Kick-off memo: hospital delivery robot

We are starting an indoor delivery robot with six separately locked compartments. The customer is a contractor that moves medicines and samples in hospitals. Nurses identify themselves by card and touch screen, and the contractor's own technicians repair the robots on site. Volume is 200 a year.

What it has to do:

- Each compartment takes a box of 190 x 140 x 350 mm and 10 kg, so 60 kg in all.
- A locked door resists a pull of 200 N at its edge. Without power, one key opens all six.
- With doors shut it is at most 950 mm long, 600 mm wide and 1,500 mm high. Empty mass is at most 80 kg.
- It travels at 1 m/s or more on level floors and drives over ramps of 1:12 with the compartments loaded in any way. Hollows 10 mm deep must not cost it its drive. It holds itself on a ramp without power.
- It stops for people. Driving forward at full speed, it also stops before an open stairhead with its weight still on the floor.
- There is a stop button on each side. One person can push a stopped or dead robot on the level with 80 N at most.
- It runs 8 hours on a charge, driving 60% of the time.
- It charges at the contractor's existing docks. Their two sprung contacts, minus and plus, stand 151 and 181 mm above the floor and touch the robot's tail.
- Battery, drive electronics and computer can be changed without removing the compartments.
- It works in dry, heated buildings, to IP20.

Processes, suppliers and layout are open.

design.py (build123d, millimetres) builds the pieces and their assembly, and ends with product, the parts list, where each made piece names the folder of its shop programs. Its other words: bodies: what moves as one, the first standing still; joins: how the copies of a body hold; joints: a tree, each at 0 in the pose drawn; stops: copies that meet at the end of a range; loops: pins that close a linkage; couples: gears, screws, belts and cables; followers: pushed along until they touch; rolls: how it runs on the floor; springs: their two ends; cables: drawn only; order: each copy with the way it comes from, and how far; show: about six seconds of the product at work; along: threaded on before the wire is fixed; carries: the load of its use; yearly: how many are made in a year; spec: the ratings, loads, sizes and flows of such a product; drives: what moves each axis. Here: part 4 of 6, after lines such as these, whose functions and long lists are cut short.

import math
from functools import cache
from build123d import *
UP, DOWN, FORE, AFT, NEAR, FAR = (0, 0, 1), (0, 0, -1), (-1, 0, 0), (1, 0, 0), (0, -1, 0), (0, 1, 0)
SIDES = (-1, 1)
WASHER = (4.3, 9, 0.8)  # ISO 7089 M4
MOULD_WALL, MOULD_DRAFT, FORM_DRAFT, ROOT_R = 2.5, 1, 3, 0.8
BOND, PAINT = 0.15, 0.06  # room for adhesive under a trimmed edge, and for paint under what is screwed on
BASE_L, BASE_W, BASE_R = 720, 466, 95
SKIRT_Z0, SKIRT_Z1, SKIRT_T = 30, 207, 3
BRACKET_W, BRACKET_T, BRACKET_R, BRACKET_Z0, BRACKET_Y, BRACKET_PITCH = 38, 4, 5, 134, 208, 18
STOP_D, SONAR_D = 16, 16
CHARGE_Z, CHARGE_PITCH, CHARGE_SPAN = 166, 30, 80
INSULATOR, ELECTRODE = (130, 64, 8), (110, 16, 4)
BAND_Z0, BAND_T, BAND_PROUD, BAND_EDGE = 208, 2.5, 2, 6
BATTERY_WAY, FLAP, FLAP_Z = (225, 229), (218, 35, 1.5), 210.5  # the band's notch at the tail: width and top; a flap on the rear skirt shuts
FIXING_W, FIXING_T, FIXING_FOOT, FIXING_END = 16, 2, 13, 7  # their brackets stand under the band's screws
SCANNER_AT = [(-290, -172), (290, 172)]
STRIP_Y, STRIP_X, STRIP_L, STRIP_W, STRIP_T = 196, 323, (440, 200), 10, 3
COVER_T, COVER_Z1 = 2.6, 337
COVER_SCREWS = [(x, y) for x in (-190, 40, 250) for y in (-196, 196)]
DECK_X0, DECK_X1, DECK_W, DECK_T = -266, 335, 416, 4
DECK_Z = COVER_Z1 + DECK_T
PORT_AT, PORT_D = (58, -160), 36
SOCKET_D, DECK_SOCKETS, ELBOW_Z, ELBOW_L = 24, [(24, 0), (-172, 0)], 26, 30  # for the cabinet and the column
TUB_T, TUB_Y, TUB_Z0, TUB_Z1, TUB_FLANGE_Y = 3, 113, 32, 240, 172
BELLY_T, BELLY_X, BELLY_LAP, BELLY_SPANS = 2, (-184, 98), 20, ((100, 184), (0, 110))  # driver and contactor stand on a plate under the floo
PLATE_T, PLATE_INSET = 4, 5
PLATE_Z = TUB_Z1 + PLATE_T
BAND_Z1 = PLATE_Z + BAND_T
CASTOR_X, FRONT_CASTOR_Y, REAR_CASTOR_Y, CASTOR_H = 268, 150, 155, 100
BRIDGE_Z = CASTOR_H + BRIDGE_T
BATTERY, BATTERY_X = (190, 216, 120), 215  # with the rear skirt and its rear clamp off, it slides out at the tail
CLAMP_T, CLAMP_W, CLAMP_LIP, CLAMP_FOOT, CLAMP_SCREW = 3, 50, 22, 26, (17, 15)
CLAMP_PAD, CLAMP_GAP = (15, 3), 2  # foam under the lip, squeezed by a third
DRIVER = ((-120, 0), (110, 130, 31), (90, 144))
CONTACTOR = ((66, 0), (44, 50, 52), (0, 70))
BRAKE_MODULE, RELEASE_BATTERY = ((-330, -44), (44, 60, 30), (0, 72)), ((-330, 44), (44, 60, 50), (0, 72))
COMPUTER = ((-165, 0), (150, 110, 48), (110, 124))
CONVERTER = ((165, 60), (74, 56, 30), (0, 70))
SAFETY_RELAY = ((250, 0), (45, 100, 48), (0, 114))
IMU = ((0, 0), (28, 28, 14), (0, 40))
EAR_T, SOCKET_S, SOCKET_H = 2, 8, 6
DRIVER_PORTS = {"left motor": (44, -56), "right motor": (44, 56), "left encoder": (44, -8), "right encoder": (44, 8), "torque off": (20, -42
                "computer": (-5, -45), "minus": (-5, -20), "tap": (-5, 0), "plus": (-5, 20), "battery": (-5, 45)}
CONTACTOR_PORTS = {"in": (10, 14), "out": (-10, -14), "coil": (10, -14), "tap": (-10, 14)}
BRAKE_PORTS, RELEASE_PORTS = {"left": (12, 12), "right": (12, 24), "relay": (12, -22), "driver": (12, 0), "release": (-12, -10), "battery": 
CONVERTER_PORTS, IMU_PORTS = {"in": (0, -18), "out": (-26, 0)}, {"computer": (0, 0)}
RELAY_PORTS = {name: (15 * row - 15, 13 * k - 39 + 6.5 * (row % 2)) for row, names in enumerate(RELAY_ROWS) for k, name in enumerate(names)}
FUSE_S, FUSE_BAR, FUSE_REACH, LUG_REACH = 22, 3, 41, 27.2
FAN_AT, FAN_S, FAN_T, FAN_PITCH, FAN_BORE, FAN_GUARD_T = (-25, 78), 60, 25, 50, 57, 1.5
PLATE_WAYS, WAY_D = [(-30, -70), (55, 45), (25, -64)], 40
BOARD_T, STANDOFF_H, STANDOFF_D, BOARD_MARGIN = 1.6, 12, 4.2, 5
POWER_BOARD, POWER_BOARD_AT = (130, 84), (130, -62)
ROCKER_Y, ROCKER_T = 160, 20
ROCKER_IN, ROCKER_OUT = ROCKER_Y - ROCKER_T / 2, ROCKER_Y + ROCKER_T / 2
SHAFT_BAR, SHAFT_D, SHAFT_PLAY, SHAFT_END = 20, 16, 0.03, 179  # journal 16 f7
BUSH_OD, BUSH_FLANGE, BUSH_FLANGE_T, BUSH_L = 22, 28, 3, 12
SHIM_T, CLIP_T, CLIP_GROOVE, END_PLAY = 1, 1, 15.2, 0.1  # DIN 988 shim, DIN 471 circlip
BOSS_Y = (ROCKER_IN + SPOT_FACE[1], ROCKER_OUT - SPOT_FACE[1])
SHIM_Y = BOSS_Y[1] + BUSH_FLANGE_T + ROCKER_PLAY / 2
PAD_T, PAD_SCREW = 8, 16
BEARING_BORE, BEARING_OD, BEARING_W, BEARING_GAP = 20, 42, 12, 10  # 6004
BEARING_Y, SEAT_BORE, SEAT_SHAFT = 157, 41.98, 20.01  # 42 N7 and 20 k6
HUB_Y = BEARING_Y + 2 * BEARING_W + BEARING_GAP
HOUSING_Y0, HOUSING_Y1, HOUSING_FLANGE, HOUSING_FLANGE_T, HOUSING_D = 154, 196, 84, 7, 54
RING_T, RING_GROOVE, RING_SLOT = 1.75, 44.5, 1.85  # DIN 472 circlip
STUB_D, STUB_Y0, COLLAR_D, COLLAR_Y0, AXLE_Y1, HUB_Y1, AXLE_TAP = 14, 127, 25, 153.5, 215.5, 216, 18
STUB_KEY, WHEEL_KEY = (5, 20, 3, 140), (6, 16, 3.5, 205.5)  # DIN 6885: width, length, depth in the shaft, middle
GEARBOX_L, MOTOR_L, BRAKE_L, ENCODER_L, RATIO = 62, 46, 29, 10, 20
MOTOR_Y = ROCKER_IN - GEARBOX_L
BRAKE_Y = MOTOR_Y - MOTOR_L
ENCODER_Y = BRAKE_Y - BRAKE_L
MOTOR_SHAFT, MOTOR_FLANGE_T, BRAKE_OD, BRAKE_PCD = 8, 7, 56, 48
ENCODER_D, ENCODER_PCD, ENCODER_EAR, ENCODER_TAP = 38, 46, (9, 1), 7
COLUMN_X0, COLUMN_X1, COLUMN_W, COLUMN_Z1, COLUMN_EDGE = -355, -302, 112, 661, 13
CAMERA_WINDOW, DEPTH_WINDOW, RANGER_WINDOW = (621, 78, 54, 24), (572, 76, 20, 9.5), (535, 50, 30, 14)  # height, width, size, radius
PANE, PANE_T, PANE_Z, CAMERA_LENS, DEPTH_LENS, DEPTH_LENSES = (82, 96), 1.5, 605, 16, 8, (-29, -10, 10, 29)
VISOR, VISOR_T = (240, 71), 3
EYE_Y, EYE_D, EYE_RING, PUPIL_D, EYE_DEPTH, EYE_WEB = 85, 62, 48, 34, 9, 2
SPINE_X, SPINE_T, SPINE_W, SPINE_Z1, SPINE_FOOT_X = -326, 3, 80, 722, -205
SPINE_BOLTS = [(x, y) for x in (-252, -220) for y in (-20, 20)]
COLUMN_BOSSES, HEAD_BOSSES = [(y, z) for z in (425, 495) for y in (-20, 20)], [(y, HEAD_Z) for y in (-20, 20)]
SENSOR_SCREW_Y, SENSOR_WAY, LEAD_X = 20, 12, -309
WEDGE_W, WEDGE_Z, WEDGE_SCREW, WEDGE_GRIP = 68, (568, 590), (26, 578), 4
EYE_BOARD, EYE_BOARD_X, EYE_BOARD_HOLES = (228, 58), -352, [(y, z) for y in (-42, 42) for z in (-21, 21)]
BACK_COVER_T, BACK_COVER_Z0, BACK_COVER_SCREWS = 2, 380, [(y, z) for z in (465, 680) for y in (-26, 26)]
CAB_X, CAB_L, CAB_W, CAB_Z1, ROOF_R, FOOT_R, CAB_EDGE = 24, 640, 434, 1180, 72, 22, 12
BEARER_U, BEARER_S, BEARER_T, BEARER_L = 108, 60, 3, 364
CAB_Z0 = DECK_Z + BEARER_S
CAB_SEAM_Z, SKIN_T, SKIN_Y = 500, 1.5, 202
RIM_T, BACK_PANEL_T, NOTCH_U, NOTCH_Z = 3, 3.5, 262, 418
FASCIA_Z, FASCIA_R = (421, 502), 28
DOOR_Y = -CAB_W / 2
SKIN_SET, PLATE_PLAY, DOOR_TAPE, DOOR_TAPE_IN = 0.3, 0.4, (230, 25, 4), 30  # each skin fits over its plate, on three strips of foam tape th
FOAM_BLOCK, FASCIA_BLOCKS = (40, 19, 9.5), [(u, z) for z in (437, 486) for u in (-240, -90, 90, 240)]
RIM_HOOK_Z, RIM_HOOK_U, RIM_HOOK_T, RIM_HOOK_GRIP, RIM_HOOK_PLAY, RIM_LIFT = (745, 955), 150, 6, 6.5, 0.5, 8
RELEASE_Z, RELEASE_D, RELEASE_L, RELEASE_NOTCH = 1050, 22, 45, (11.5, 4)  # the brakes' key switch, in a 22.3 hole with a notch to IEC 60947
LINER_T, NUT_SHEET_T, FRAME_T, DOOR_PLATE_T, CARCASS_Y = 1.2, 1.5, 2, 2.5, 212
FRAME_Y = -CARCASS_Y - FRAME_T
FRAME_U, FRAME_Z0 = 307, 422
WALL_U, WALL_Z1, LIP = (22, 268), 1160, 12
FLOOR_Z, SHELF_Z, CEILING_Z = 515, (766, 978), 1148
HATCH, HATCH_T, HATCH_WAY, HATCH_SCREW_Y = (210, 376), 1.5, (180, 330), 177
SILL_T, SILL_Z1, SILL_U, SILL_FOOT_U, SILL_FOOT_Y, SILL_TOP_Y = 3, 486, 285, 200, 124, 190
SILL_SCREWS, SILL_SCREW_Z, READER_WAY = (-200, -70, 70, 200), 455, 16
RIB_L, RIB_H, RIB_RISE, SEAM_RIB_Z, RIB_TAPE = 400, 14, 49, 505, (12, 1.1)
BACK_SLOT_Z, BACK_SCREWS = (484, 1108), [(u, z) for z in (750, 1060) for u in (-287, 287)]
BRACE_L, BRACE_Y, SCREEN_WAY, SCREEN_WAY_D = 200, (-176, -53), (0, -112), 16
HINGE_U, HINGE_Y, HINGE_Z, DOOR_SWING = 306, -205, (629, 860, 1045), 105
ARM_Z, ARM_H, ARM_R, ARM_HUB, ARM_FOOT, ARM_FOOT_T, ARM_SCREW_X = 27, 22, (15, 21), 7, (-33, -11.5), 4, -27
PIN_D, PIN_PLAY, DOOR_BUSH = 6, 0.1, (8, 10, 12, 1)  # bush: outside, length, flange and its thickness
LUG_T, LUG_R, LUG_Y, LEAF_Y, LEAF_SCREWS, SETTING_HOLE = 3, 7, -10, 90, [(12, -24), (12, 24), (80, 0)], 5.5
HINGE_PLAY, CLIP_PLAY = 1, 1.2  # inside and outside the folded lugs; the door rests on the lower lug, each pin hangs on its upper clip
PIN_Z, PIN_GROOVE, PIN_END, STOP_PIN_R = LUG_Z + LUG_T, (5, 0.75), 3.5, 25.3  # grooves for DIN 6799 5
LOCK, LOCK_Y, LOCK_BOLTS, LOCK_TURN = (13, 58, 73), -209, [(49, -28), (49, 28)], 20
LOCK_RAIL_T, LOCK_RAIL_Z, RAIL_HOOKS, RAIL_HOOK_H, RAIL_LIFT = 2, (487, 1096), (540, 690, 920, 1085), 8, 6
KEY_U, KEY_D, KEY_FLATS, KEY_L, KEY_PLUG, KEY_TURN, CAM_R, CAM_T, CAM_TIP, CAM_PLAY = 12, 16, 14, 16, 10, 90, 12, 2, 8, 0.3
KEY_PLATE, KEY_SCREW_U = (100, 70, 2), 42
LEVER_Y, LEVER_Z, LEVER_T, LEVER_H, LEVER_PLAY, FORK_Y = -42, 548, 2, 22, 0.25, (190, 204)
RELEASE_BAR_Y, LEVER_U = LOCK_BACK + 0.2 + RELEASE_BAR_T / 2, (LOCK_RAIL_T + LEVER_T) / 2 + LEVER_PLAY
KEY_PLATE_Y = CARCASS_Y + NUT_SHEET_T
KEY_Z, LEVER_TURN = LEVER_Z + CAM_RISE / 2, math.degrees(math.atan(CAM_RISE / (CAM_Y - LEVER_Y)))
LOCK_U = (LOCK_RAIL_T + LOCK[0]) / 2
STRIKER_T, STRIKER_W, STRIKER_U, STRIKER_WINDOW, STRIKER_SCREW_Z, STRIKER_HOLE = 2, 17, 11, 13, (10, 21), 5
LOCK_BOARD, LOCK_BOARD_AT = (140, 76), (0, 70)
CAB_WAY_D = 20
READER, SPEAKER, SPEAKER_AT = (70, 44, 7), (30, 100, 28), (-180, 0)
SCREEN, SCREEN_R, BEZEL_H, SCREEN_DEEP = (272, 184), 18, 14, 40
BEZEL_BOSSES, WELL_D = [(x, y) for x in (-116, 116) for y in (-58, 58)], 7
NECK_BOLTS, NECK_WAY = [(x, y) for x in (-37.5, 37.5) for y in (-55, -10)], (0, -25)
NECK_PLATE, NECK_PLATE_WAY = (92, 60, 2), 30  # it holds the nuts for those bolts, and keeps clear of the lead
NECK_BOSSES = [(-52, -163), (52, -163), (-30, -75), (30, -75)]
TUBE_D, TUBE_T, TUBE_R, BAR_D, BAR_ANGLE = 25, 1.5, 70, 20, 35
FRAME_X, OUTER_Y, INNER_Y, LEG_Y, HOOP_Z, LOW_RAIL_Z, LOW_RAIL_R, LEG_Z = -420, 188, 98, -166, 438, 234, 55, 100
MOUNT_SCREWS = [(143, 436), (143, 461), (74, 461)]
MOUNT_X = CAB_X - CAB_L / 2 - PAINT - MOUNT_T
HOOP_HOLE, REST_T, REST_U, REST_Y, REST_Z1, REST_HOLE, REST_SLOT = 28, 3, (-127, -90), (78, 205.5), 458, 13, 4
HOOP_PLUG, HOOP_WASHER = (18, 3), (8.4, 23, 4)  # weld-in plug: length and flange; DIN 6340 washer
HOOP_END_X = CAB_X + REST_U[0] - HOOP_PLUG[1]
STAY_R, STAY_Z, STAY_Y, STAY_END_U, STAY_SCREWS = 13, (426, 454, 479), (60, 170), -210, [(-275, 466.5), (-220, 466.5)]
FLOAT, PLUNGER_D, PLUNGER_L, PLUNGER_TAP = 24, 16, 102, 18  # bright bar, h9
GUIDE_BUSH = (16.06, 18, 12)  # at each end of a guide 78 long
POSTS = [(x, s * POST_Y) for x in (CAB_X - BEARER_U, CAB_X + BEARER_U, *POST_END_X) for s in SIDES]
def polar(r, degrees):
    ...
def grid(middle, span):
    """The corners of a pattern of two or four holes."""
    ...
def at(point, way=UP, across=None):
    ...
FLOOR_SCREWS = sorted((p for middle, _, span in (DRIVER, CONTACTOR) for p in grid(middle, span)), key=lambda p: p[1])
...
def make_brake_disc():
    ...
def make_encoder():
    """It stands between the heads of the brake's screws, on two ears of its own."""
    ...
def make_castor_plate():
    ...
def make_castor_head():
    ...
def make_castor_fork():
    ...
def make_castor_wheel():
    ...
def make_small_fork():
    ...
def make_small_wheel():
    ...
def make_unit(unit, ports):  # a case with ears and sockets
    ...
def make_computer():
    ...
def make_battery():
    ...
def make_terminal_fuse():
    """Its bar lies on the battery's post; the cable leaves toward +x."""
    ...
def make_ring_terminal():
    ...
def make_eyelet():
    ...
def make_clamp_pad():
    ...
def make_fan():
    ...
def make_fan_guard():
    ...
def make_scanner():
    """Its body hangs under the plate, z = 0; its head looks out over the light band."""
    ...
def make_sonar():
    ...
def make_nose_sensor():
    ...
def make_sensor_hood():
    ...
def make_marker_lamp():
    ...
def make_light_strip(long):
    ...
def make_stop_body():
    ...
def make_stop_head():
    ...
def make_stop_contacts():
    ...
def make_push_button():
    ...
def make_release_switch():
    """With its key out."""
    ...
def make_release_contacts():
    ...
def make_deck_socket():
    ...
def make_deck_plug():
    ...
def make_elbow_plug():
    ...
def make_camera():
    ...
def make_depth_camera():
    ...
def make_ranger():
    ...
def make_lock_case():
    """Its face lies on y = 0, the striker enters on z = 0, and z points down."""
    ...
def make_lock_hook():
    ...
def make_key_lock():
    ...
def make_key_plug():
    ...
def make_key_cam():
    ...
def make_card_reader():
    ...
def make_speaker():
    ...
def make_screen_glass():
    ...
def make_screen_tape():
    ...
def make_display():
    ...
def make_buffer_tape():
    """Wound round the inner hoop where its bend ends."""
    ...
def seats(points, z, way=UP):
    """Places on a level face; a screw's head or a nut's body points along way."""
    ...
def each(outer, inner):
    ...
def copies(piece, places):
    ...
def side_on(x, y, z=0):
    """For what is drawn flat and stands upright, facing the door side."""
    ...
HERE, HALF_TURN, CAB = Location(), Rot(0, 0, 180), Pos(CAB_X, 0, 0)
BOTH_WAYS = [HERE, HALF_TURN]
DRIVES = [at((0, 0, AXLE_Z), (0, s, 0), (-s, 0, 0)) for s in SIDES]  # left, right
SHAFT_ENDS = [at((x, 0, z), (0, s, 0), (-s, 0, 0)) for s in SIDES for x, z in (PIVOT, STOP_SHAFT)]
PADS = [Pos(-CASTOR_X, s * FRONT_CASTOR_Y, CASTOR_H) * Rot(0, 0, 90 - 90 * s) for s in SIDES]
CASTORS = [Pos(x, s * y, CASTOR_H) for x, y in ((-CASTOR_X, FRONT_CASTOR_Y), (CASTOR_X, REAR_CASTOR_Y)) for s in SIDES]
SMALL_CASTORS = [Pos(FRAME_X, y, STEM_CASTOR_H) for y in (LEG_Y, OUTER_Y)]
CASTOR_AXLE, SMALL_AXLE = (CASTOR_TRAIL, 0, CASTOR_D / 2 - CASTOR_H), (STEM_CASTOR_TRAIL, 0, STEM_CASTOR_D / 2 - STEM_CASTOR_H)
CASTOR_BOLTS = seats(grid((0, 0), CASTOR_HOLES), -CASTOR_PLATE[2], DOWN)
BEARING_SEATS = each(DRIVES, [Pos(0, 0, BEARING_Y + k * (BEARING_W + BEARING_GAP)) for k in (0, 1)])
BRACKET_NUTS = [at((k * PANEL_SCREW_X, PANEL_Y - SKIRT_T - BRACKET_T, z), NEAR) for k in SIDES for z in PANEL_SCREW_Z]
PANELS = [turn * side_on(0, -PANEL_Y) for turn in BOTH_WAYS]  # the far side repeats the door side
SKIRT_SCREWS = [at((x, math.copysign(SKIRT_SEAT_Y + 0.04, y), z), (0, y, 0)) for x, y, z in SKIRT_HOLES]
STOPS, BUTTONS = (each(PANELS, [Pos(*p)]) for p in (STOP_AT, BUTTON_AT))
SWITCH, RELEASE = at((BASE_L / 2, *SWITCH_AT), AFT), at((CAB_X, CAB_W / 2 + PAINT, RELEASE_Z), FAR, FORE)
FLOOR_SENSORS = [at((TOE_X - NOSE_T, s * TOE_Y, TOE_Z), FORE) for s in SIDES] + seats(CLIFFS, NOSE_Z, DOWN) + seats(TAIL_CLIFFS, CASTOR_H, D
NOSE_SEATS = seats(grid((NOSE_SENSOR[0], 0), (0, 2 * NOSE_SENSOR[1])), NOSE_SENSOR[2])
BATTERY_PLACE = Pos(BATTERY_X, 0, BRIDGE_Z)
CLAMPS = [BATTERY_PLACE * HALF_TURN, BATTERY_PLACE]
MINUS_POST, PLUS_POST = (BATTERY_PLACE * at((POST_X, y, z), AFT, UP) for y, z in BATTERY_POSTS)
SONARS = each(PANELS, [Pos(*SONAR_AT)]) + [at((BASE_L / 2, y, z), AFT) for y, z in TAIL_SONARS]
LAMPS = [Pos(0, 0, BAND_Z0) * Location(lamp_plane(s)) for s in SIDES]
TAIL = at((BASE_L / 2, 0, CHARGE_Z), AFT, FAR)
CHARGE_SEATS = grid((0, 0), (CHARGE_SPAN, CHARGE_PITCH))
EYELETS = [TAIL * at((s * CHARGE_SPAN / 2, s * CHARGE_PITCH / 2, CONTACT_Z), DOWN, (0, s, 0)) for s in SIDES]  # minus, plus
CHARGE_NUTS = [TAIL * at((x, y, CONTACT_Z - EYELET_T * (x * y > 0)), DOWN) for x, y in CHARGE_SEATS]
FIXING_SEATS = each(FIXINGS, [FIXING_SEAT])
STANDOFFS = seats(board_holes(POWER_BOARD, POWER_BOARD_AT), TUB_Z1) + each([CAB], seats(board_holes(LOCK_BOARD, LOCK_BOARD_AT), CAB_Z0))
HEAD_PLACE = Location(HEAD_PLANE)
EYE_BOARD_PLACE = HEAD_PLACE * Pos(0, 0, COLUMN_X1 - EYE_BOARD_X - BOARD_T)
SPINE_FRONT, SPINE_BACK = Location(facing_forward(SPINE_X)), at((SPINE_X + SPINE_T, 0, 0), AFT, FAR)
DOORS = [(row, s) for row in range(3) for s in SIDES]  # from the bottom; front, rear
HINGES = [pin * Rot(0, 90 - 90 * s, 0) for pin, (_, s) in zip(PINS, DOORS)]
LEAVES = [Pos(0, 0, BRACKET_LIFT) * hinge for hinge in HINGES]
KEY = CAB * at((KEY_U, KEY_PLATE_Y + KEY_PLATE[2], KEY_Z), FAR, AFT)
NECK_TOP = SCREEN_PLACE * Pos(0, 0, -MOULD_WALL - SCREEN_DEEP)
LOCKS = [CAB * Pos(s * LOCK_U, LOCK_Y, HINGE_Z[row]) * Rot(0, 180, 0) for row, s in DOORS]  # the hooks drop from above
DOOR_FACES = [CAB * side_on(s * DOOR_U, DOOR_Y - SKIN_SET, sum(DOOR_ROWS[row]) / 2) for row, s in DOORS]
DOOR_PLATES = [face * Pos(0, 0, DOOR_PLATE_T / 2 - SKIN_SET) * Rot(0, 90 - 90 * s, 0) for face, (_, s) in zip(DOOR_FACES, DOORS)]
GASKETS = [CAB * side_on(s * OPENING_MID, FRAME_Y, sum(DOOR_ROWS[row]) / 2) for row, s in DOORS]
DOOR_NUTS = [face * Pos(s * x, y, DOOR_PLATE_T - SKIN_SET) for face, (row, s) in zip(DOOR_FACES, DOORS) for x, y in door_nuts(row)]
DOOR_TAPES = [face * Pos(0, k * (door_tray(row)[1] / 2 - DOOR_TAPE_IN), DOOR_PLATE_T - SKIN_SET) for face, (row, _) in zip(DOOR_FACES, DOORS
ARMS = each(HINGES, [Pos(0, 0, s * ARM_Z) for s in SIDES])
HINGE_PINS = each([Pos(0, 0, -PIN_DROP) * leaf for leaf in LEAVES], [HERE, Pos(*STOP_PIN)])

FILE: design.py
LEAF_SEATS = each(LEAVES, [at((LEAF_X - LINER_T, y, z), FORE) for y, z in LEAF_SCREWS])
STRIKERS = [CAB * Pos(s * STRIKER_U, 0, HINGE_Z[row]) for row, s in DOORS]
SHELVES = [CAB * Pos(s * sum(WALL_U) / 2, 0, z) * Rot(180 * (z == CEILING_Z), 0, 0) for s in SIDES for z in (*SHELF_Z, CEILING_Z)]
FLOORS = [CAB * Pos(s * sum(WALL_U) / 2, 0, FLOOR_Z) for s in SIDES]
CAB_ENDS = [CAB * HALF_TURN, CAB]  # front, rear
OUTER_WALL = Pos(WALL_U[1], 0, 0) * HALF_TURN
RIBS = each(CAB_ENDS, [Pos(WALL_U[1], 0, SEAM_RIB_Z) * Rot(180, 0, 0)] + [Pos(WALL_U[1], 0, z + RIB_RISE) for z in HINGE_Z])
RIM_HOOKS = [CAB * Pos(s * FRAME_U, FRAME_Y, z) * Rot(0, 90 - 90 * s, 0) for s in SIDES for z in RIM_HOOK_Z]
RIM_HOOKS += [CAB * Pos(s * RIM_HOOK_U, FRAME_Y, CAB_Z1 - CAB_L / 2 + FRAME_U) * Rot(0, -90, 0) for s in SIDES]
RIM_SEATS = [CAB * at((u, DOOR_Y - PAINT, z), NEAR) for u, z in RIM_SCREWS]
BACK_SEAT_Y = CAB_W / 2 + PAINT
BOLT_SEATS = [CAB * Pos(x, y, REST_Z0 + REST_T * (x < 0 < y)) for x, y in CAB_BOLTS]
HOOP_ENDS = [at((HOOP_END_X, y, HOOP_Z), AFT) for y in (OUTER_Y, INNER_Y)]
BAR_PLACE = at((FRAME_X + TUBE_R - polar(TUBE_R, BAR_ANGLE)[0], (OUTER_Y + INNER_Y) / 2, HOOP_Z - TUBE_R + polar(TUBE_R, BAR_ANGLE)[1]), (polar(1, BAR_ANGLE)[1], 0, polar(1, BAR_ANGLE)[0]), FAR)

if __name__ == "__main__":
    assembly = Compound(children=[
        HERE * make_left_chassis_half(),  # Left chassis half-1
        HERE * make_right_chassis_half(),  # Right chassis half-1
        HERE * make_castor_bridge(),  # Castor bridge-1
        HERE * make_nose_plate(),  # Nose plate-1
        *copies(make_cross_shaft(), SHAFT_ENDS[:2]),  # Cross shaft
        *copies(make_clinch_nut(4), seats(BELLY_SCREWS, TUB_Z0 + TUB_T)),  # Belly nut
        HERE * make_belly_plate(),  # Belly plate-1
        *copies(make_button_screw(4, 8), seats(BELLY_SCREWS, TUB_Z0 - BELLY_T, DOWN)),  # Belly screw
        *copies(make_clinch_nut(4), seats(FLOOR_SCREWS, TUB_Z0 - BELLY_T, DOWN)),  # Floor nut
        Pos(*DRIVER[0], TUB_Z0) * make_unit(DRIVER, DRIVER_PORTS),  # Servo driver-1
        Pos(*CONTACTOR[0], TUB_Z0) * make_unit(CONTACTOR, CONTACTOR_PORTS),  # Contactor-1
        *copies(make_button_screw(4, 6), seats(FLOOR_SCREWS, TUB_Z0 + EAR_T)),  # Floor screw
        Pos(*BRAKE_MODULE[0], BRIDGE_Z) * make_unit(BRAKE_MODULE, BRAKE_PORTS),  # Brake module-1
        Pos(*RELEASE_BATTERY[0], BRIDGE_Z) * make_unit(RELEASE_BATTERY, RELEASE_PORTS),  # Release battery-1
        *copies(make_button_screw(4, 6), seats(NOSE_SCREWS, BRIDGE_Z + EAR_T)),  # Nose screw
        *copies(make_sonar(), FLOOR_SENSORS),  # Floor sensor
        *copies(make_grommet(TUB_WAY[2], TUB_WAY[2] - 6, TUB_T), [at((a * TUB_WAY[0], b * TUB_Y, TUB_WAY[1]), (0, b, 0)) for b in SIDES for a in SIDES]),  # Chassis grommet
        BATTERY_PLACE * make_battery(),  # Battery-1
        *copies(make_battery_clamp(), CLAMPS),  # Battery clamp
        *copies(make_clamp_pad(), each(CLAMPS, [Pos(BATTERY[0] / 2 - CLAMP_LIP + CLAMP_PAD[0] / 2, 0, BATTERY[2] + CLAMP_GAP)])),  # Clamp pad
        *copies(make_button_screw(5, 8), seats(CLAMP_SCREWS, BRIDGE_Z + CLAMP_T)),  # Clamp screw
        PLUS_POST * make_terminal_fuse(),  # Main fuse-1
        MINUS_POST * make_ring_terminal(),  # Ring terminal-1
        *copies(make_hexagon_bolt(12), [MINUS_POST * Pos(0, 0, 1), PLUS_POST * Pos(0, 0, FUSE_BAR)]),  # Terminal bolt
        *copies(make_stop_sleeve(), SHAFT_ENDS[1::2]),  # Stop sleeve
        *copies(make_ring(SHAFT_D, BUSH_OD, SHIM_Y, SHIM_Y + SHIM_T), SHAFT_ENDS),  # Shim
        *copies(make_circlip(CLIP_GROOVE, 2.2, 3.7, 3.3, CLIP_T), each(SHAFT_ENDS, [Pos(0, 0, SHIM_Y + SHIM_T)])),  # Shaft circlip

        *copies(make_rocker(), [side_on(0, s * ROCKER_Y) for s in SIDES]),  # Rocker
        *copies(make_bush(SHAFT_D, BUSH_OD, BUSH_L, BUSH_FLANGE, BUSH_FLANGE_T), each(SHAFT_ENDS[::2], [at((0, 0, BOSS_Y[0]), DOWN), at((0, 0, BOSS_Y[1]))])),  # Rocker bush
        *copies(make_castor_pad(), PADS),  # Castor pad
        *copies(make_sunk_screw(6, 20), each(PADS, seats(grid((0, ROCKER_Y - FRONT_CASTOR_Y), (2 * PAD_SCREW, 0)), 0, DOWN))),  # Pad screw
        *copies(make_bearing_housing(), DRIVES),  # Bearing housing
        *copies(make_ring(27, BEARING_OD, 0, BEARING_W, (0, 0.6)), BEARING_SEATS),  # Bearing outer ring
        *copies(make_ring(BEARING_BORE, 27, 0, BEARING_W, (0.6, 0)), BEARING_SEATS),  # Bearing inner ring
        *copies(make_bearing_spacer(), each(DRIVES, [Pos(0, 0, BEARING_Y + BEARING_W)])),  # Bearing spacer
        *copies(make_circlip(RING_GROOVE, -4.1, -5.9, 7.1, RING_T), each(DRIVES, [Pos(0, 0, HUB_Y)])),  # Bore circlip
        *copies(make_axle(), DRIVES),  # Axle
        *copies(make_key(STUB_D, *STUB_KEY), DRIVES),  # Gearbox key
        *copies(make_key(BEARING_BORE, *WHEEL_KEY), DRIVES),  # Wheel key
        *copies(make_wheel_centre(), DRIVES),  # Wheel centre
        *copies(make_tyre(), DRIVES),  # Tyre
        *copies(make_ring(8.4, 30, HUB_Y1, HUB_Y1 + 1.5), DRIVES),  # Wheel washer
        *copies(make_button_screw(8, 16), each(DRIVES, [Pos(0, 0, HUB_Y1 + 1.5)])),  # Wheel screw
        *copies(make_gearbox(), DRIVES),  # Gearbox
        *copies(make_gearbox_output(), DRIVES),  # Gearbox output
        *copies(make_gearbox_input(), DRIVES),  # Gearbox input
        *copies(make_cap_screw(5, 35), each(DRIVES, seats(FLANGE_BOLTS, ROCKER_OUT + HOUSING_FLANGE_T))),  # Flange screw
        *copies(make_motor(), DRIVES),  # Motor
        *copies(make_motor_rotor(), DRIVES),  # Motor rotor
        *copies(make_cap_screw(4, 16), each(DRIVES, seats(FLANGE_BOLTS, MOTOR_Y - MOTOR_FLANGE_T, DOWN))),  # Motor screw
        *copies(make_brake(), DRIVES),  # Brake
        *copies(make_brake_armature(), DRIVES),  # Brake armature
        *copies(make_brake_disc(), DRIVES),  # Brake disc
        *copies(make_encoder(), DRIVES),  # Encoder
        *copies(make_ring(MOTOR_SHAFT + 0.03, 14, ENCODER_Y - ENCODER_L + 2, ENCODER_Y), DRIVES),  # Encoder hub
        *copies(make_cap_screw(3, 35), each(DRIVES, seats(BRAKE_BOLTS, ENCODER_Y, DOWN))),  # Brake screw
        *copies(make_button_screw(3, 6), each(DRIVES, seats(ENCODER_SCREWS, ENCODER_Y - ENCODER_EAR[1], DOWN))),  # Encoder screw
        *copies(make_castor_plate(), CASTORS),  # Castor plate
        *copies(make_castor_fork(), CASTORS),  # Castor fork
        *copies(make_castor_wheel(), each(CASTORS, [at(CASTOR_AXLE, FAR)])),  # Castor wheel
        *copies(make_hexagon_bolt(12), each(CASTORS[:2], CASTOR_BOLTS)),  # Front castor bolt
        *copies(make_hexagon_bolt(20), each(CASTORS[2:], CASTOR_BOLTS)),  # Rear castor bolt
        *copies(make_lock_nut(8), seats(REAR_CASTOR_BOLTS, BRIDGE_Z)),  # Castor nut

        HERE * make_equipment_plate(),  # Equipment plate-1
        *copies(make_post(), seats(POSTS, PLATE_Z)),  # Post
        *copies(make_lock_nut(8), seats(POSTS, TUB_Z1 - TUB_T, DOWN)),  # Post nut
        *copies(make_skirt_bracket(), BRACKET_PLACES + BACKING_PLACES),  # Skirt bracket
        *copies(make_clinch_nut(4), each(BRACKET_PLACES, BRACKET_NUTS)),  # Bracket nut
        *copies(make_scanner(), [Pos(x, y, TUB_Z1) for x, y in SCANNER_AT]),  # Laser scanner
        *copies(make_button_screw(4, 8), seats(UNDER_SCREWS, TUB_Z1 - BRACKET_T, DOWN)),  # Plate screw
        Pos(*COMPUTER[0], PLATE_Z) * make_computer(),  # Computer-1
        Pos(*CONVERTER[0], PLATE_Z) * make_unit(CONVERTER, CONVERTER_PORTS),  # Converter-1
        Pos(*SAFETY_RELAY[0], PLATE_Z) * make_unit(SAFETY_RELAY, RELAY_PORTS),  # Safety relay-1
        Pos(*IMU[0], PLATE_Z) * make_unit(IMU, IMU_PORTS),  # Inertial unit-1
        *copies(make_button_screw(4, 6), seats(UNIT_SCREWS, PLATE_Z + EAR_T)),  # Unit screw
        Pos(*FAN_AT, PLATE_Z) * make_fan(),  # Fan-1
        Pos(*FAN_AT, PLATE_Z + FAN_T) * make_fan_guard(),  # Finger guard-1
        *copies(make_button_screw(4, 35), seats(FAN_SCREWS, PLATE_Z + FAN_T + FAN_GUARD_T)),  # Fan screw
        *copies(make_grommet(WAY_D, WAY_D - 8, PLATE_T), seats(PLATE_WAYS, PLATE_Z)),  # Plate grommet
        *copies(make_ring(3, STANDOFF_D, 0, STANDOFF_H), STANDOFFS),  # Standoff
        Pos(*POWER_BOARD_AT, TUB_Z1 + STANDOFF_H) * make_power_board(),  # Power board-1
        *copies(make_button_screw(3, 6), each(STANDOFFS, [Pos(0, 0, STANDOFF_H + BOARD_T)])),  # Board screw

        HALF_TURN * make_front_skirt(),  # Front skirt-1
        HERE * make_rear_skirt(),  # Rear skirt-1
        at((BASE_L / 2 - SKIRT_T, 0, FLAP_Z), FORE, FAR) * make_tail_flap(),  # Tail flap-1
        *copies(make_side_panel(), PANELS),  # Side panel
        *copies(make_button_screw(4, 10), each(BOTH_WAYS, SKIRT_SCREWS) + each(PANELS, seats(PANEL_HOLES[0][1], 0))),  # Skirt screw
        *copies(make_left_guard(), BOTH_WAYS),  # Left guard
        *copies(make_right_guard(), BOTH_WAYS),  # Right guard
        *copies(make_stop_body(), STOPS),  # Stop button
        *copies(make_stop_head(), STOPS),  # Stop button head
        *copies(make_ring(STOP_D, 20, -SKIRT_T - 4, -SKIRT_T), STOPS),  # Stop button nut
        *copies(make_stop_contacts(), STOPS),  # Stop button contacts
        *copies(make_push_button(), BUTTONS),  # Start button
        *copies(make_ring(STOP_D, 20, -SKIRT_T - 3, -SKIRT_T), BUTTONS),  # Start button nut
        SWITCH * make_push_button(),  # Main switch-1
        SWITCH * make_ring(STOP_D, 20, -SKIRT_T - 3, -SKIRT_T),  # Main switch nut-1
        *copies(make_sonar(), SONARS),  # Ultrasonic sensor
        TAIL * make_charge_insulator(),  # Charge insulator-1
        *copies(make_electrode(), [TAIL * Pos(0, s * CHARGE_PITCH / 2, INSULATOR[2]) for s in SIDES]),  # Charge electrode
        *copies(make_sunk_screw(4, 25), each([TAIL], seats(CHARGE_SEATS, INSULATOR[2] + ELECTRODE[2]))),  # Electrode screw
        *copies(make_contact_sleeve(), each([TAIL], seats(CHARGE_SEATS, 0))),  # Contact sleeve
        *copies(make_eyelet(), EYELETS),  # Charge lug
        *copies(make_lock_nut(4), CHARGE_NUTS),  # Electrode nut
        Pos(0, 0, BAND_Z0) * make_waist_band(),  # Waist band-1
        *copies(make_diffuser_bracket(), FIXINGS),  # Diffuser bracket
        *copies(make_clinch_nut(4), each(FIXING_SEATS, [at((0, 0, -DRUM_T - FIXING_T), DOWN)])),  # Diffuser nut
        *copies(make_button_screw(4, 10), seats(BAND_SCREWS, BAND_Z1 + FIXING_T)),  # Band screw
        *copies(make_marker_lamp(), LAMPS),  # Marker lamp
        *copies(make_light_strip(STRIP_L[0]), [Pos(0, s * STRIP_Y, BAND_Z1) for s in SIDES]),  # Side light strip
        *copies(make_light_strip(STRIP_L[1]), [Pos(s * STRIP_X, 0, BAND_Z1) * Rot(0, 0, 90) for s in SIDES]),  # End light strip
        *copies(make_light_diffuser(), each(BOTH_WAYS, [TO_PARTING.inverse()])),  # Light diffuser
        *copies(make_washer(), FIXING_SEATS),  # Diffuser washer
        *copies(make_button_screw(4, 8), each(FIXING_SEATS, [Pos(0, 0, WASHER[2])])),  # Diffuser screw
        HERE * make_top_cover(),  # Top cover-1
        HERE * make_deck(),  # Deck-1
        *copies(make_washer(), seats(COVER_SCREWS, COVER_Z1 - COVER_T, DOWN)),  # Cover washer
        *copies(make_button_screw(4, 8), seats(COVER_SCREWS, COVER_Z1 - COVER_T - WASHER[2], DOWN)),  # Cover screw
        *copies(make_button_screw(8, 20), seats(POSTS[4:], DECK_Z)),  # Deck screw
        *copies(make_clinch_nut(6), seats(SPINE_BOLTS, COVER_Z1, DOWN)),  # Deck nut
        *copies(make_nose_sensor(), NOSE_SEATS),  # Nose sensor
        *copies(make_sensor_hood(), NOSE_SEATS),  # Nose sensor hood
        Pos(*PORT_AT, DECK_Z) * make_grommet(PORT_D, 0, DECK_T),  # Service grommet-1
        *copies(make_deck_socket(), seats(DECK_SOCKETS, DECK_Z)),  # Deck socket
        *copies(make_ring(SOCKET_D, 32, -4, 0), seats(DECK_SOCKETS, COVER_Z1)),  # Deck socket nut
        Pos(*DECK_SOCKETS[0], DECK_Z) * make_deck_plug(),  # Cabinet plug-1
        Pos(*DECK_SOCKETS[1], DECK_Z) * make_elbow_plug(),  # Column plug-1

        HERE * make_spine(),  # Spine-1
        *copies(make_spine_gusset(), [side_on(0, s * (SPINE_WEB - SPINE_T / 2)) for s in SIDES]),  # Spine gusset
        *copies(make_ring(3, STANDOFF_D, 0, COLUMN_X1 - SPINE_X), [at((SPINE_X, y, z), AFT) for y, z in BACK_COVER_SCREWS]),  # Spine standoff
        *copies(make_hexagon_bolt(12, 6), seats(SPINE_BOLTS, DECK_Z + SPINE_T)),  # Spine screw
        SPINE_FRONT * Pos(0, CAMERA_WINDOW[0]) * make_camera(),  # Camera-1
        Location(DEPTH_PLANE) * make_depth_camera(),  # Depth camera-1
        HERE * make_camera_wedge(),  # Camera wedge-1
        *copies(make_button_screw(3, 8), each([Location(DEPTH_PLANE)], seats(grid((0, 0), (2 * SENSOR_SCREW_Y, 0)), -WEDGE_GRIP, DOWN))),  # Depth camera screw
        *copies(make_tapping_screw(2.9, 9.5), each([SPINE_BACK], seats(WEDGE_SCREWS, 0))),  # Wedge screw
        SPINE_FRONT * Pos(0, RANGER_WINDOW[0]) * make_ranger(),  # Ultrasonic ranger-1
        *copies(make_button_screw(3, 8), each([SPINE_BACK], seats(SENSOR_SCREWS, 0))),  # Sensor screw
        *copies(make_grommet(SENSOR_WAY, SENSOR_WAY - 4, SPINE_T), [SPINE_BACK * Pos(0, z) for z in (EYE_WAY_Z, WEDGE_SCREW[1])]),  # Spine grommet
        HERE * make_column_shell(),  # Column shell-1
        Location(facing_forward(COLUMN_X0 + MOULD_WALL + PANE_T)) * Pos(0, PANE_Z) * make_sensor_pane(),  # Sensor pane-1
        HEAD_PLACE * make_head_shell(),  # Head shell-1
        HEAD_PLACE * Pos(0, 0, HEAD[3]) * make_visor(),  # Visor-1
        *copies(make_eye_lens(), [HEAD_PLACE * Pos(s * EYE_Y, 0, HEAD[3] + VISOR_T - EYE_DEPTH) for s in SIDES]),  # Eye lens
        EYE_BOARD_PLACE * make_eye_board(),  # Eye board-1
        *copies(make_tapping_screw(2.9, 9.5), each([EYE_BOARD_PLACE], seats(EYE_BOARD_HOLES, 0, DOWN))),  # Eye board screw
        *copies(make_tapping_screw(4.2, 25), each([SPINE_BACK], seats(COLUMN_BOSSES, 0))),  # Column screw
        *copies(make_tapping_screw(4.2, 38), each([SPINE_BACK], seats(HEAD_BOSSES, 0))),  # Head screw
        at((COLUMN_X1, 0, 0), AFT, FAR) * make_column_back(),  # Column back-1
        *copies(make_button_screw(3, 6), [at((COLUMN_X1 + BACK_COVER_T, y, z), AFT) for y, z in BACK_COVER_SCREWS]),  # Column back screw

        *copies(make_bearer(), [CAB * Pos(s * BEARER_U, 0, DECK_Z + BEARER_S / 2) for s in SIDES]),  # Bearer
        *copies(make_tube_plug(), [CAB * at((a * BEARER_U, b * BEARER_L / 2, DECK_Z + BEARER_S / 2), (0, b, 0), AFT) for a in SIDES for b in SIDES]),  # Bearer plug
        *copies(make_crush_sleeve(), each([CAB], seats(CAB_BOLTS, DECK_Z))),  # Crush sleeve
        CAB * make_plinth(),  # Plinth-1
        CAB * Pos(0, 0, CAB_Z0 + SKIN_T) * make_grommet(CAB_WAY_D, CAB_WAY_D - 5, SKIN_T),  # Plinth grommet-1
        CAB * Pos(*LOCK_BOARD_AT, CAB_Z0 + STANDOFF_H) * make_lock_board(),  # Lock board-1
        CAB * make_frame_stay(),  # Frame stay-1
        *copies(make_clinch_nut(6), [CAB * at((STAY_U + REST_T, y, z), AFT) for y, z in MOUNT_SCREWS]),  # Plinth nut
        *copies(make_clinch_nut(4), [CAB * at((u, STAY_WEB_Y - REST_T, z), NEAR) for u, z in STAY_SCREWS]),  # Stay nut
        *copies(make_sunk_screw(4, 10), [CAB * at((u, CARCASS_Y, z), FAR) for u, z in STAY_SCREWS]),  # Stay screw
        *copies(make_sill(), CAB_ENDS),  # Sill
        *copies(make_clinch_nut(5), [CAB * at((u, s * (CARCASS_Y - SILL_T), SILL_SCREW_Z), (0, -s, 0)) for s in SIDES for u in SILL_SCREWS]),  # Sill nut

        CAB * make_frame_rest(),  # Frame rest-1
        *copies(make_cap_screw(8, 90), BOLT_SEATS),  # Cabinet bolt
        *copies(make_button_screw(5, 12), [CAB * at((u, y, SILL_SCREW_Z), (0, y, 0)) for y in (FRAME_Y, BACK_SEAT_Y) for u in SILL_SCREWS]),  # Sill screw
        *copies(make_liner_wall(), each(CAB_ENDS, [Pos(WALL_U[0], 0, 0)])),  # Liner wall
        CAB_ENDS[0] * OUTER_WALL * make_front_wall(),  # Front wall-1
        CAB_ENDS[1] * OUTER_WALL * make_rear_wall(),  # Rear wall-1
        *copies(make_shelf(), SHELVES),  # Shelf
        *copies(make_locker_floor(), FLOORS),  # Locker floor
        *copies(make_clinch_nut(4), each(FLOORS, seats(HATCH_SCREWS, -NUT_SHEET_T, DOWN))),  # Hatch nut
        *copies(make_hatch(), FLOORS),  # Hatch
        *copies(make_button_screw(4, 6), each(FLOORS, seats(HATCH_SCREWS, HATCH_T))),  # Hatch screw
        CAB * side_on(0, -CARCASS_Y) * make_front_frame(),  # Front frame-1
        CAB * side_on(0, CARCASS_Y + NUT_SHEET_T) * make_back_sheet(),  # Back sheet-1
        *copies(make_clinch_nut(4), [CAB * at((u, CARCASS_Y, z), NEAR) for u, z in BACK_SCREWS]),  # Back nut
        *copies(make_button_screw(4, 8), [CAB * at((u, BACK_SEAT_Y, z), FAR) for u, z in BACK_SCREWS]),  # Back screw
        *copies(make_wall_rib(), RIBS),  # Wall rib
        *copies(make_foam(RIB_L, *RIB_TAPE), each(RIBS, [at((RIB_W, 0, RIB_H - RIB_TAPE[0] / 2), AFT, FAR)])),  # Rib tape
        CAB * make_wrap(),  # Wrap-1
        CAB * make_roof_brace(),  # Roof brace-1
        CAB * Pos(*SCREEN_WAY, CAB_Z1) * make_grommet(SCREEN_WAY_D, SCREEN_WAY_D - 4, 2 * SKIN_T),  # Roof grommet-1
        CAB * side_on(0, -SKIN_Y, CAB_MID_Z) * make_door_rim(),  # Door rim-1
        *copies(make_rim_hook(), RIM_HOOKS),  # Rim hook
        *copies(make_clinch_nut(4), [CAB * at((u, -CARCASS_Y, z), FAR) for u, z in RIM_SCREWS]),  # Rim nut
        *copies(make_washer(), RIM_SEATS),  # Rim washer
        *copies(make_button_screw(4, 8), each(RIM_SEATS, [Pos(0, 0, WASHER[2])])),  # Rim screw
        CAB * at((0, SKIN_Y, CAB_MID_Z), FAR, FORE) * make_back_panel(),  # Back panel-1
        RELEASE * make_release_switch(),  # Release switch-1
        RELEASE * Pos(0, 0, -PAINT) * make_ring(RELEASE_D, 28.6, -BACK_PANEL_T - 5, -BACK_PANEL_T),  # Release switch nut-1
        RELEASE * make_release_contacts(),  # Release switch contacts-1
        *copies(make_foam(*FOAM_BLOCK), [CAB * side_on(u, FRAME_Y, z) for u, z in FASCIA_BLOCKS]),  # Fascia block
        CAB * side_on(0, DOOR_Y - SKIN_SET, sum(FASCIA_Z) / 2) * make_fascia(),  # Fascia-1
        CAB * side_on(0, FRAME_Y, SILL_SCREW_Z) * make_card_reader(),  # Card reader-1
        CAB * Pos(*SPEAKER_AT, CAB_Z0 + SKIN_T) * make_speaker(),  # Speaker-1
        *copies(make_low_door(), DOOR_FACES[:2]),  # Low door
        *copies(make_middle_door(), DOOR_FACES[2:4]),  # Middle door
        DOOR_FACES[4] * make_top_front_door(),  # Top front door-1
        DOOR_FACES[5] * make_top_rear_door(),  # Top rear door-1
        *copies(make_low_door_plate(), DOOR_PLATES[:2]),  # Low door plate
        *copies(make_middle_door_plate(), DOOR_PLATES[2:4]),  # Middle door plate
        *copies(make_top_door_plate(), DOOR_PLATES[4:]),  # Top door plate
        *copies(make_low_gasket(), GASKETS[:2]),  # Low gasket
        *copies(make_middle_gasket(), GASKETS[2:4]),  # Middle gasket
        *copies(make_top_gasket(), GASKETS[4:]),  # Top gasket
        *copies(make_clinch_nut(4), DOOR_NUTS),  # Door nut
        *copies(make_foam(*DOOR_TAPE), DOOR_TAPES),  # Door tape
        *copies(make_hinge_arm(), ARMS),  # Hinge arm
        *copies(make_sunk_screw(4, 10), each(ARMS, [at((ARM_SCREW_X, DOOR_BACK + ARM_FOOT_T, 0), FAR)])),  # Arm screw
        *copies(make_bush(PIN_D, *DOOR_BUSH), each(HINGES, [at((0, 0, s * (ARM_Z + ARM_H / 2)), (0, 0, s)) for s in SIDES])),  # Door bush
        *copies(make_hinge_bracket(), LEAVES),  # Hinge bracket
        *copies(make_clinch_nut(4), each(LEAF_SEATS, [at((0, 0, -LINER_T - LUG_T), DOWN)])),  # Hinge nut
        *copies(make_washer(), LEAF_SEATS),  # Hinge washer
        *copies(make_button_screw(4, 8), each(LEAF_SEATS, [Pos(0, 0, WASHER[2])])),  # Hinge screw
        *copies(make_hinge_pin(), HINGE_PINS),  # Hinge pin
        *copies(make_e_clip(), each(HINGE_PINS, [at((0, 0, s * (PIN_Z + CLIP_PLAY / 2)), (0, 0, s), FORE) for s in SIDES])),  # Pin clip
        *copies(make_door_spring(), HINGES),  # Door spring
        *copies(make_striker(), STRIKERS),  # Striker
        *copies(make_button_screw(4, 8), each(STRIKERS, [at((0, DOOR_Y + STRIKER_T, z), FAR) for z in STRIKER_SCREW_Z])),  # Striker screw
        CAB * make_lock_rail(),  # Lock rail-1
        CAB * side_on(0, KEY_PLATE_Y + KEY_PLATE[2], KEY_Z) * make_key_plate(),  # Key plate-1
        *copies(make_clinch_nut(4), [CAB * at((u, CARCASS_Y, z), NEAR) for u, z in KEY_SCREWS]),  # Rail nut
        *copies(make_button_screw(4, 6), [CAB * at((u, KEY_PLATE_Y + KEY_PLATE[2], z), FAR) for u, z in KEY_SCREWS]),  # Rail screw
        KEY * make_key_lock(),  # Key lock-1
        KEY * make_ring(KEY_D, 19, -KEY_PLATE[2] - 3, -KEY_PLATE[2]),  # Key lock nut-1
        KEY * make_key_plug(),  # Key plug-1
        KEY * make_key_cam(),  # Key cam-1
        *copies(make_lock_case(), LOCKS),  # Lock
        *copies(make_lock_hook(), LOCKS),  # Lock hook
        *copies(make_button_screw(4, 35), [CAB * at((-LOCK_U - LOCK[0] / 2, y, z), FORE) for y, z in LOCK_SCREWS]),  # Lock screw
        *copies(make_lock_nut(4), [CAB * at((LOCK_U + LOCK[0] / 2, y, z), AFT) for y, z in LOCK_SCREWS]),  # Lock nut
        CAB * side_on(0, RELEASE_BAR_Y) * make_release_bar(),  # Release bar-1
        *copies(make_cap_screw(4, 10), [CAB * at((-LOCK_RAIL_T / 2, y, z), FORE) for y, z in EAR_SCREWS]),  # Ear screw
        *copies(make_lock_nut(4), [CAB * at((LOCK_RAIL_T / 2, y, z), AFT, UP) for y, z in EAR_SCREWS]),  # Ear nut
        CAB * at((LEVER_U, LEVER_Y, LEVER_Z), AFT, FAR) * make_release_lever(),  # Release lever-1
        CAB * at((LOCK_RAIL_T / 2, LEVER_Y, LEVER_Z), AFT) * make_shoulder_screw(),  # Lever screw-1
        CAB * at((-LOCK_RAIL_T / 2, LEVER_Y, LEVER_Z), FORE) * make_nut(),  # Lever nut-1

        CAB * Pos(0, 0, CAB_Z1) * make_screen_neck(),  # Screen neck-1
        *copies(make_tapping_screw(4.2, 19), each([CAB], seats(NECK_BOSSES, CAB_Z1 - 2 * SKIN_T, DOWN))),  # Neck screw
        SCREEN_PLACE * Pos(0, 0, -BEZEL_H) * Rot(0, 180, 0) * make_screen_back(),  # Screen back-1
        *copies(make_button_screw(4, 12), each([SCREEN_PLACE], seats(NECK_BOLTS, MOULD_WALL - SCREEN_DEEP))),  # Screen screw
        NECK_TOP * make_neck_plate(),  # Neck plate-1
        *copies(make_clinch_nut(4), each([NECK_TOP], seats(NECK_BOLTS, -NECK_PLATE[2], DOWN))),  # Screen nut
        SCREEN_PLACE * Pos(0, 0, -BEZEL_H) * make_screen_bezel(),  # Screen bezel-1
        SCREEN_PLACE * Pos(0, 0, GLASS_SEAT - BEZEL_H) * make_screen_tape(),  # Screen tape-1
        SCREEN_PLACE * Pos(0, 0, -BEZEL_H) * make_screen_glass(),  # Screen glass-1
        SCREEN_PLACE * Pos(0, 0, -BEZEL_H) * make_display(),  # Display-1
        *copies(make_tapping_screw(2.9, 9.5), each([SCREEN_PLACE], seats(BEZEL_BOSSES, -BEZEL_H - MOULD_WALL, DOWN))),  # Bezel screw

        Pos(0, OUTER_Y, 0) * make_outer_hoop(),  # Outer hoop-1
        Pos(0, INNER_Y, 0) * make_inner_hoop(),  # Inner hoop-1
        Pos(FRAME_X, 0, 0) * make_low_rail(),  # Low rail-1
        BAR_PLACE * make_cross_bar(),  # Cross bar-1
        at((MOUNT_X, 0, 0), AFT, FAR) * make_frame_mount(),  # Frame mount-1
        *copies(make_button_screw(6, 16), [at((MOUNT_X, y, z), FORE) for y, z in MOUNT_SCREWS]),  # Mount screw
        *copies(make_hoop_plug(), HOOP_ENDS),  # Hoop plug
        *copies(make_ring(*HOOP_WASHER[:2], 0, HOOP_WASHER[2]), each(HOOP_ENDS, [Pos(0, 0, HOOP_PLUG[1] + REST_T)])),  # Hoop washer
        *copies(make_cap_screw(8, 20), each(HOOP_ENDS, [Pos(0, 0, HOOP_PLUG[1] + REST_T + HOOP_WASHER[2])])),  # Hoop screw
        Pos(FRAME_X + TUBE_R, INNER_Y, HOOP_Z) * make_buffer_tape(),  # Buffer tape-1
        *copies(make_castor_insert(), SMALL_CASTORS),  # Castor insert
        *copies(make_ring(*GUIDE_BUSH[:2], 0, GUIDE_BUSH[2], (0.2, 0.3)), each(SMALL_CASTORS, [Pos(0, 0, FLOAT), Pos(0, 0, PLUNGER_L - GUIDE_BUSH[2])])),  # Guide bush
        *copies(make_castor_plunger(), SMALL_CASTORS),  # Castor plunger
        *copies(make_spring_pin(), each(SMALL_CASTORS, [at((0, 0, KEEPER_H), AFT, FAR)])),  # Keeper pin
        *copies(make_castor_head(), SMALL_CASTORS),  # Small castor head
        *copies(make_small_fork(), SMALL_CASTORS),  # Small castor fork
        *copies(make_small_wheel(), each(SMALL_CASTORS, [at(SMALL_AXLE, FAR)])),  # Small castor wheel
    ])


# ---------------------------------------------------------------- product

CREAM, BLACK, GREY = "#e9e2d2 paint", "#141414 paint", "#4a4643 paint"
STEEL, SHEET, BAR, STAINLESS = "mild steel S235", "aluminium 5052-H32", "aluminium 6061-T6", "stainless steel 304"
PITCH = {3: 0.5, 4: 0.7, 5: 0.8, 6: 1, 8: 1.25, 10: 1.5, 16: 1, 22: 1.5, 24: 1}


def made(material, finish, *names, **more):
    return {name: {"folder": name.lower().replace(" ", "_"), "material": material, "finish": finish, **more} for name in names}


def standard(size, *names, **more):
    return {name: {"bought": size, **more} for name in names}


def bought(what, material, finish, grams, **more):
    return {"bought": what, "material": material, "finish": finish, "grams": grams, **more}


def threads(d, places, z0, z1, male=False):
    return [{"male": male, "d": d, "pitch": PITCH[d], "from": [x, y, z0], "to": [x, y, z1]} for x, y in places]


def of(i, *names, per=1):
    """The copies that belong to side, door or castor i."""
    return [f"{name}-{i * per + k + 1}" for name in names for k in range(per)]


def one(*names):
    return of(0, *names)


def every(name, count):
    return of(0, name, per=count)


AXIS = [(0, 0)]
MOTOR, GEARBOX = "brushless servo motor 60 mm, 24 V 150 W, 0.48 N m, 3000 rpm, Hall sensors, double keyed shaft, steel rear face", "planetary gearbox 60 mm, 20:1, hollow keyed output 14, 30 N m"
BRAKE, ENCODER = "spring-applied brake 1 N m, 24 V 9 W, keyed bore 8, 56 x 29", "hollow-shaft encoder, bore 8, 4096 counts, 5 V"
WHEEL, CASTOR = "polyurethane drive wheel 170 x 40, bore 20 with keyway, 150 kg", "plate swivel castor with a 75 mm polyurethane wheel, 75 kg"
SMALL_CASTOR, STOP = "swivel castor with an M10 stem and a 50 mm rubber wheel, 40 kg", "mushroom emergency stop switch for a 16 mm hole, twist release, 3 NC, 3 A"
START, SOLENOID_LOCK = "momentary push switch for a 16 mm hole, black, 3 A", "solenoid locker lock 73 x 58 x 13, 24 V 1 A pulse, with door switch and release lever"
MAIN_SWITCH, RELEASE_SWITCH = "latching push switch for a 16 mm hole, 3 A", "spring-return key switch for a 22 mm hole, 1 NO, 3 A"
KEY_LOCK, NOSE_RANGER = "keyed cam lock 16 mm with a finger cam", "time-of-flight drop sensor with a 28 mm hood, 3 degree beam, 2 m, 24 V 0.5 W, rated to 30 V, switching output"
PANEL_PC, SOCKET = "9 inch open-frame touch panel computer, 24 V 10 W", "circular panel socket 24 mm, 19 pins, 5 A, shielded, keyed"

PIECES = {
    **made(STEEL, BLACK, "Left chassis half", "Right chassis half", "Castor bridge", "Nose plate", "Cross shaft", "Battery clamp", "Spine", "Spine gusset"),
    **made(STEEL, "zinc steel", "Castor pad", "Bearing spacer", "Crush sleeve", "Frame rest", "Frame stay", "Neck plate"),
    **made(STEEL, "#f0ede4 paint", "Outer hoop", "Inner hoop", "Low rail", "Cross bar", "Frame mount"),
    **made("steel C45", "blackened steel", "Axle"),
    **made("steel C45", "nickel", "Hinge pin"),
    **made("aluminium 6063-T6", "aluminium", "Hinge arm"),
    **made(BAR, "aluminium", "Rocker", "Bearing housing", "Post", "Castor insert"),
    **made(BAR, BLACK, "Bearer"),
    **made(SHEET, "aluminium", "Equipment plate", "Belly plate", "Roof brace", "Skirt bracket", "Diffuser bracket", "Hinge bracket", "Low door plate", "Middle door plate", "Top door plate",
           "Liner wall", "Front wall", "Rear wall", "Shelf", "Locker floor", "Hatch", "Front frame", "Back sheet", "Wall rib"),
    **made(SHEET, GREY, "Deck", "Sill"),
    **made(SHEET, CREAM, "Plinth", "Wrap"),
    **made(STAINLESS, "stainless steel", "Striker", "Lock rail", "Release bar", "Release lever", "Key plate", "Castor plunger"),
    **made("spring steel", "spring steel", "Door spring"),
    **made("ABS", CREAM, "Front skirt", "Rear skirt", "Side panel", "Top cover", "Column shell", "Head shell", "Column back", "Door rim", "Back panel", "Low door", "Middle door", "Top front door", "Top rear door", "Screen neck", "Screen back", "Screen bezel"),
    **made("ABS", "#55523f paint", "Fascia"),
    **made("ABS", "#101014 plastic", "Waist band", "Tail flap", "Rim hook"),
    **made("acrylic", "#101014 plastic", "Visor", "Sensor pane"),
    **made("acrylic", "#6ab8ff plastic", "Light diffuser", "Eye lens"),
    **made("rubber", "#77706a rubber", "Left guard", "Right guard"),
    **made("rubber", "black rubber", "Stop sleeve"),
    **made("foam", "black foam", "Low gasket", "Middle gasket", "Top gasket"),
    **made("acetal (POM)", "black plastic", "Charge insulator"),
    **made("copper", "nickel", "Charge electrode"),
    **made("brass C360", "nickel", "Contact sleeve"),
    **made("PA12", "black plastic", "Camera wedge"),
    **made("FR4", "green", "Power board", "Lock board", "Eye board"),

    # The screws of the rim, the back panel, the key plate and the hatches have a security pin in their sockets; each hinge washer is captive on its screw
    **standard("ISO7380 M3x6", "Board screw", "Column back screw", "Encoder screw"), **standard("ISO7380 M3x8", "Sensor screw", "Depth camera screw"), **standard("ISO7380 M4x6", "Floor screw", "Unit screw", "Nose screw", "Hatch screw", "Rail screw"),
    **standard("ISO7380 M4x8", "Belly screw", "Plate screw", "Diffuser screw", "Cover screw", "Back screw", "Rim screw", "Hinge screw", "Striker screw"),
    **standard("ISO7380 M4x10", "Skirt screw", finish=CREAM), **standard("ISO7380 M4x10", "Band screw"), **standard("ISO7380 M4x12", "Screen screw"),
    **standard("ISO7380 M4x35", "Fan screw", "Lock screw"), **standard("ISO7380 M5x8", "Clamp screw"), **standard("ISO7380 M5x12", "Sill screw"),
    **standard("ISO4017 M6x12", "Spine screw"), **standard("ISO7380 M6x16", "Mount screw"), **standard("ISO4762 M8x20", "Hoop screw"), **standard("ISO7380 M8x16", "Wheel screw"), **standard("ISO7380 M8x20", "Deck screw"),
    **standard("ISO4762 M3x35", "Brake screw"), **standard("ISO4762 M4x10", "Ear screw"), **standard("ISO4762 M4x16", "Motor screw"), **standard("ISO4762 M5x35", "Flange screw"), **standard("ISO4762 M8x90", "Cabinet bolt"),
    **standard("ISO10642 M4x10", "Arm screw", "Stay screw"), **standard("ISO10642 M4x25", "Electrode screw"), **standard("ISO10642 M6x20", "Pad screw"),
    **standard("ISO4017 M8x12", "Front castor bolt", "Terminal bolt"), **standard("ISO4017 M8x20", "Rear castor bolt"), **standard("ISO7089 M4", "Diffuser washer", "Cover washer", "Rim washer", "Hinge washer"),
    **standard("TAPPING 2.9x9.5", "Eye board screw", "Bezel screw", "Wedge screw"), **standard("TAPPING 4.2x19", "Neck screw"),
    **standard("TAPPING 4.2x25", "Column screw"), **standard("TAPPING 4.2x38", "Head screw"),
    **standard("ISO10511 M4", "Electrode nut", "Lock nut", "Ear nut"), **standard("ISO4032 M4", "Lever nut"), **standard("ISO7040 M8", "Castor nut", "Post nut"),
    **standard("CLINCH M4", "Belly nut", "Floor nut", "Bracket nut", "Diffuser nut", "Door nut", "Hinge nut", "Stay nut", "Screen nut"), **standard("CLINCH M5", "Sill nut"), **standard("CLINCH M6", "Deck nut", "Plinth nut"),
    **standard("CLINCH M4", "Rim nut", "Rail nut", "Hatch nut", "Back nut"),
    **standard("STANDOFF M3x12", "Standoff"), **standard("STANDOFF M3x24", "Spine standoff"), **standard("DIN6799 5", "Pin clip"), **standard("BEARING 6004", "Bearing outer ring", "Bearing inner ring"),
    "Shim": bought("shim ring DIN 988 16 x 22 x 1", "spring steel", "steel", 1.4),
    "Shaft circlip": bought("shaft circlip DIN 471 16 x 1, groove 15.2 x 1.1", "spring steel", "blackened steel", 0.8, flexible=True),
    "Bore circlip": bought("bore circlip DIN 472 42 x 1.75, groove 44.5 x 1.85", "spring steel", "blackened steel", 5.4, flexible=True),
    "Rocker bush": bought("sintered bronze flanged bush 16 x 22 x 12, flange 28", "sintered bronze", "bronze", 19),
    "Door bush": bought("flanged plain bush 6 x 8 x 10, flange 12, plastic", "PA6", "dark grey plastic", 0.4),
    "Keeper pin": bought("slotted spring pin ISO 8752 4 x 24, heavy duty", "spring steel", "blackened steel", 1.4),
    "Guide bush": bought("self-lubricating plain bush 16 x 18 x 12, PTFE compound", "PTFE", "dark grey plastic", 1.2),
    "Hoop plug": bought("weld-in threaded plug M8 for tube 25 x 1.5", STEEL, CREAM, 40, threads=threads(8, AXIS, HOOP_PLUG[1], HOOP_PLUG[1] - HOOP_PLUG[0])),
    "Hoop washer": bought("heavy clamping washer DIN 6340 8.4 x 23 x 4", "steel C45", "blackened steel", 11),
    "Door tape": bought("double-sided polyethylene foam tape 25 x 4, 230 long", "foam", "black foam", 2.5),
    "Rib tape": bought("double-sided acrylic foam tape 12 x 1.1, 400 long", "foam", "grey foam", 4),
    "Screen tape": bought("double-sided acrylic foam tape 0.8, cut to a frame 240 x 152", "foam", "black foam", 3),
    "Fascia block": bought("double-sided foam pad 40 x 19 x 9.5", "foam", "black foam", 0.8),
    "Lever screw": bought("slotted shoulder screw DIN 923 M4 x 2.5", STAINLESS, "stainless steel", 2, threads=threads(4, AXIS, -6, 0, male=True)),
    "Charge lug": bought("insulated cable lug M4 for 4 mm2", "copper", "tin", 1.5),
    "Clamp pad": bought("self-adhesive foam pad 50 x 15 x 3", "foam", "black foam", 0.4),
    "Ring terminal": bought("insulated cable lug M8 for 6 mm2", "copper", "tin", 3),
    "Gearbox key": bought("round-ended parallel key 5 x 5 x 20, DIN 6885", "steel C45", "steel", 3.7),
    "Wheel key": bought("round-ended parallel key 6 x 6 x 16, DIN 6885", "steel C45", "steel", 4.2),
    "Wheel washer": bought("large washer M8 x 30 x 1.5", STEEL, "zinc steel", 7.7),
    "Plate grommet": bought("open rubber grommet, hole 40, bore 32, for 4 mm sheet", "rubber", "black rubber", 9),
    "Plinth grommet": bought("open rubber grommet, hole 20, bore 15, for 1.5 mm sheet", "rubber", "black rubber", 2),
    "Chassis grommet": bought("open rubber grommet, hole 36, bore 30, for 3 mm sheet", "rubber", "black rubber", 5),
    "Spine grommet": bought("open rubber grommet, hole 12, bore 8, for 3 mm sheet", "rubber", "black rubber", 1),
    "Roof grommet": bought("open rubber grommet, hole 16, bore 12, for 3 mm sheet", "rubber", "black rubber", 1.6),
    "Finger guard": bought("wire finger guard 60 mm", STEEL, "nickel", 7),
    "Service grommet": bought("blind rubber grommet for a 36 mm hole, 4 mm panel", "rubber", "black rubber", 12),
    "Bearer plug": bought("tube end plug or cap, plug for tube 60 x 60 x 2-3", "HDPE", "black plastic", 19),
    "Buffer tape": bought("self-adhesive foam tape 25 x 1.5", "foam", "#b9853a foam", 2),

    "Wheel centre": bought(WHEEL, BAR, "aluminium", 520), "Tyre": bought(WHEEL, "rubber", "grey rubber", 240),
    "Gearbox": bought(GEARBOX, STEEL, "dark grey paint", 780, threads=threads(5, FLANGE_BOLTS, ROCKER_IN, ROCKER_IN - FLANGE_TAP) + threads(4, FLANGE_BOLTS, MOTOR_Y, MOTOR_Y + FLANGE_TAP)),
    "Gearbox output": bought(GEARBOX, "alloy steel 42CrMo4", "steel", 120), "Gearbox input": bought(GEARBOX, "alloy steel 42CrMo4", "steel", 55),
    "Motor": bought(MOTOR, BAR, "black paint", 600, threads=threads(3, BRAKE_BOLTS, BRAKE_Y, BRAKE_Y + 8)), "Motor rotor": bought(MOTOR, "steel C45", "steel", 180),
    "Brake": bought(BRAKE, STEEL, "zinc steel", 254, threads=threads(3, ENCODER_SCREWS, ENCODER_Y, ENCODER_Y + ENCODER_TAP)),
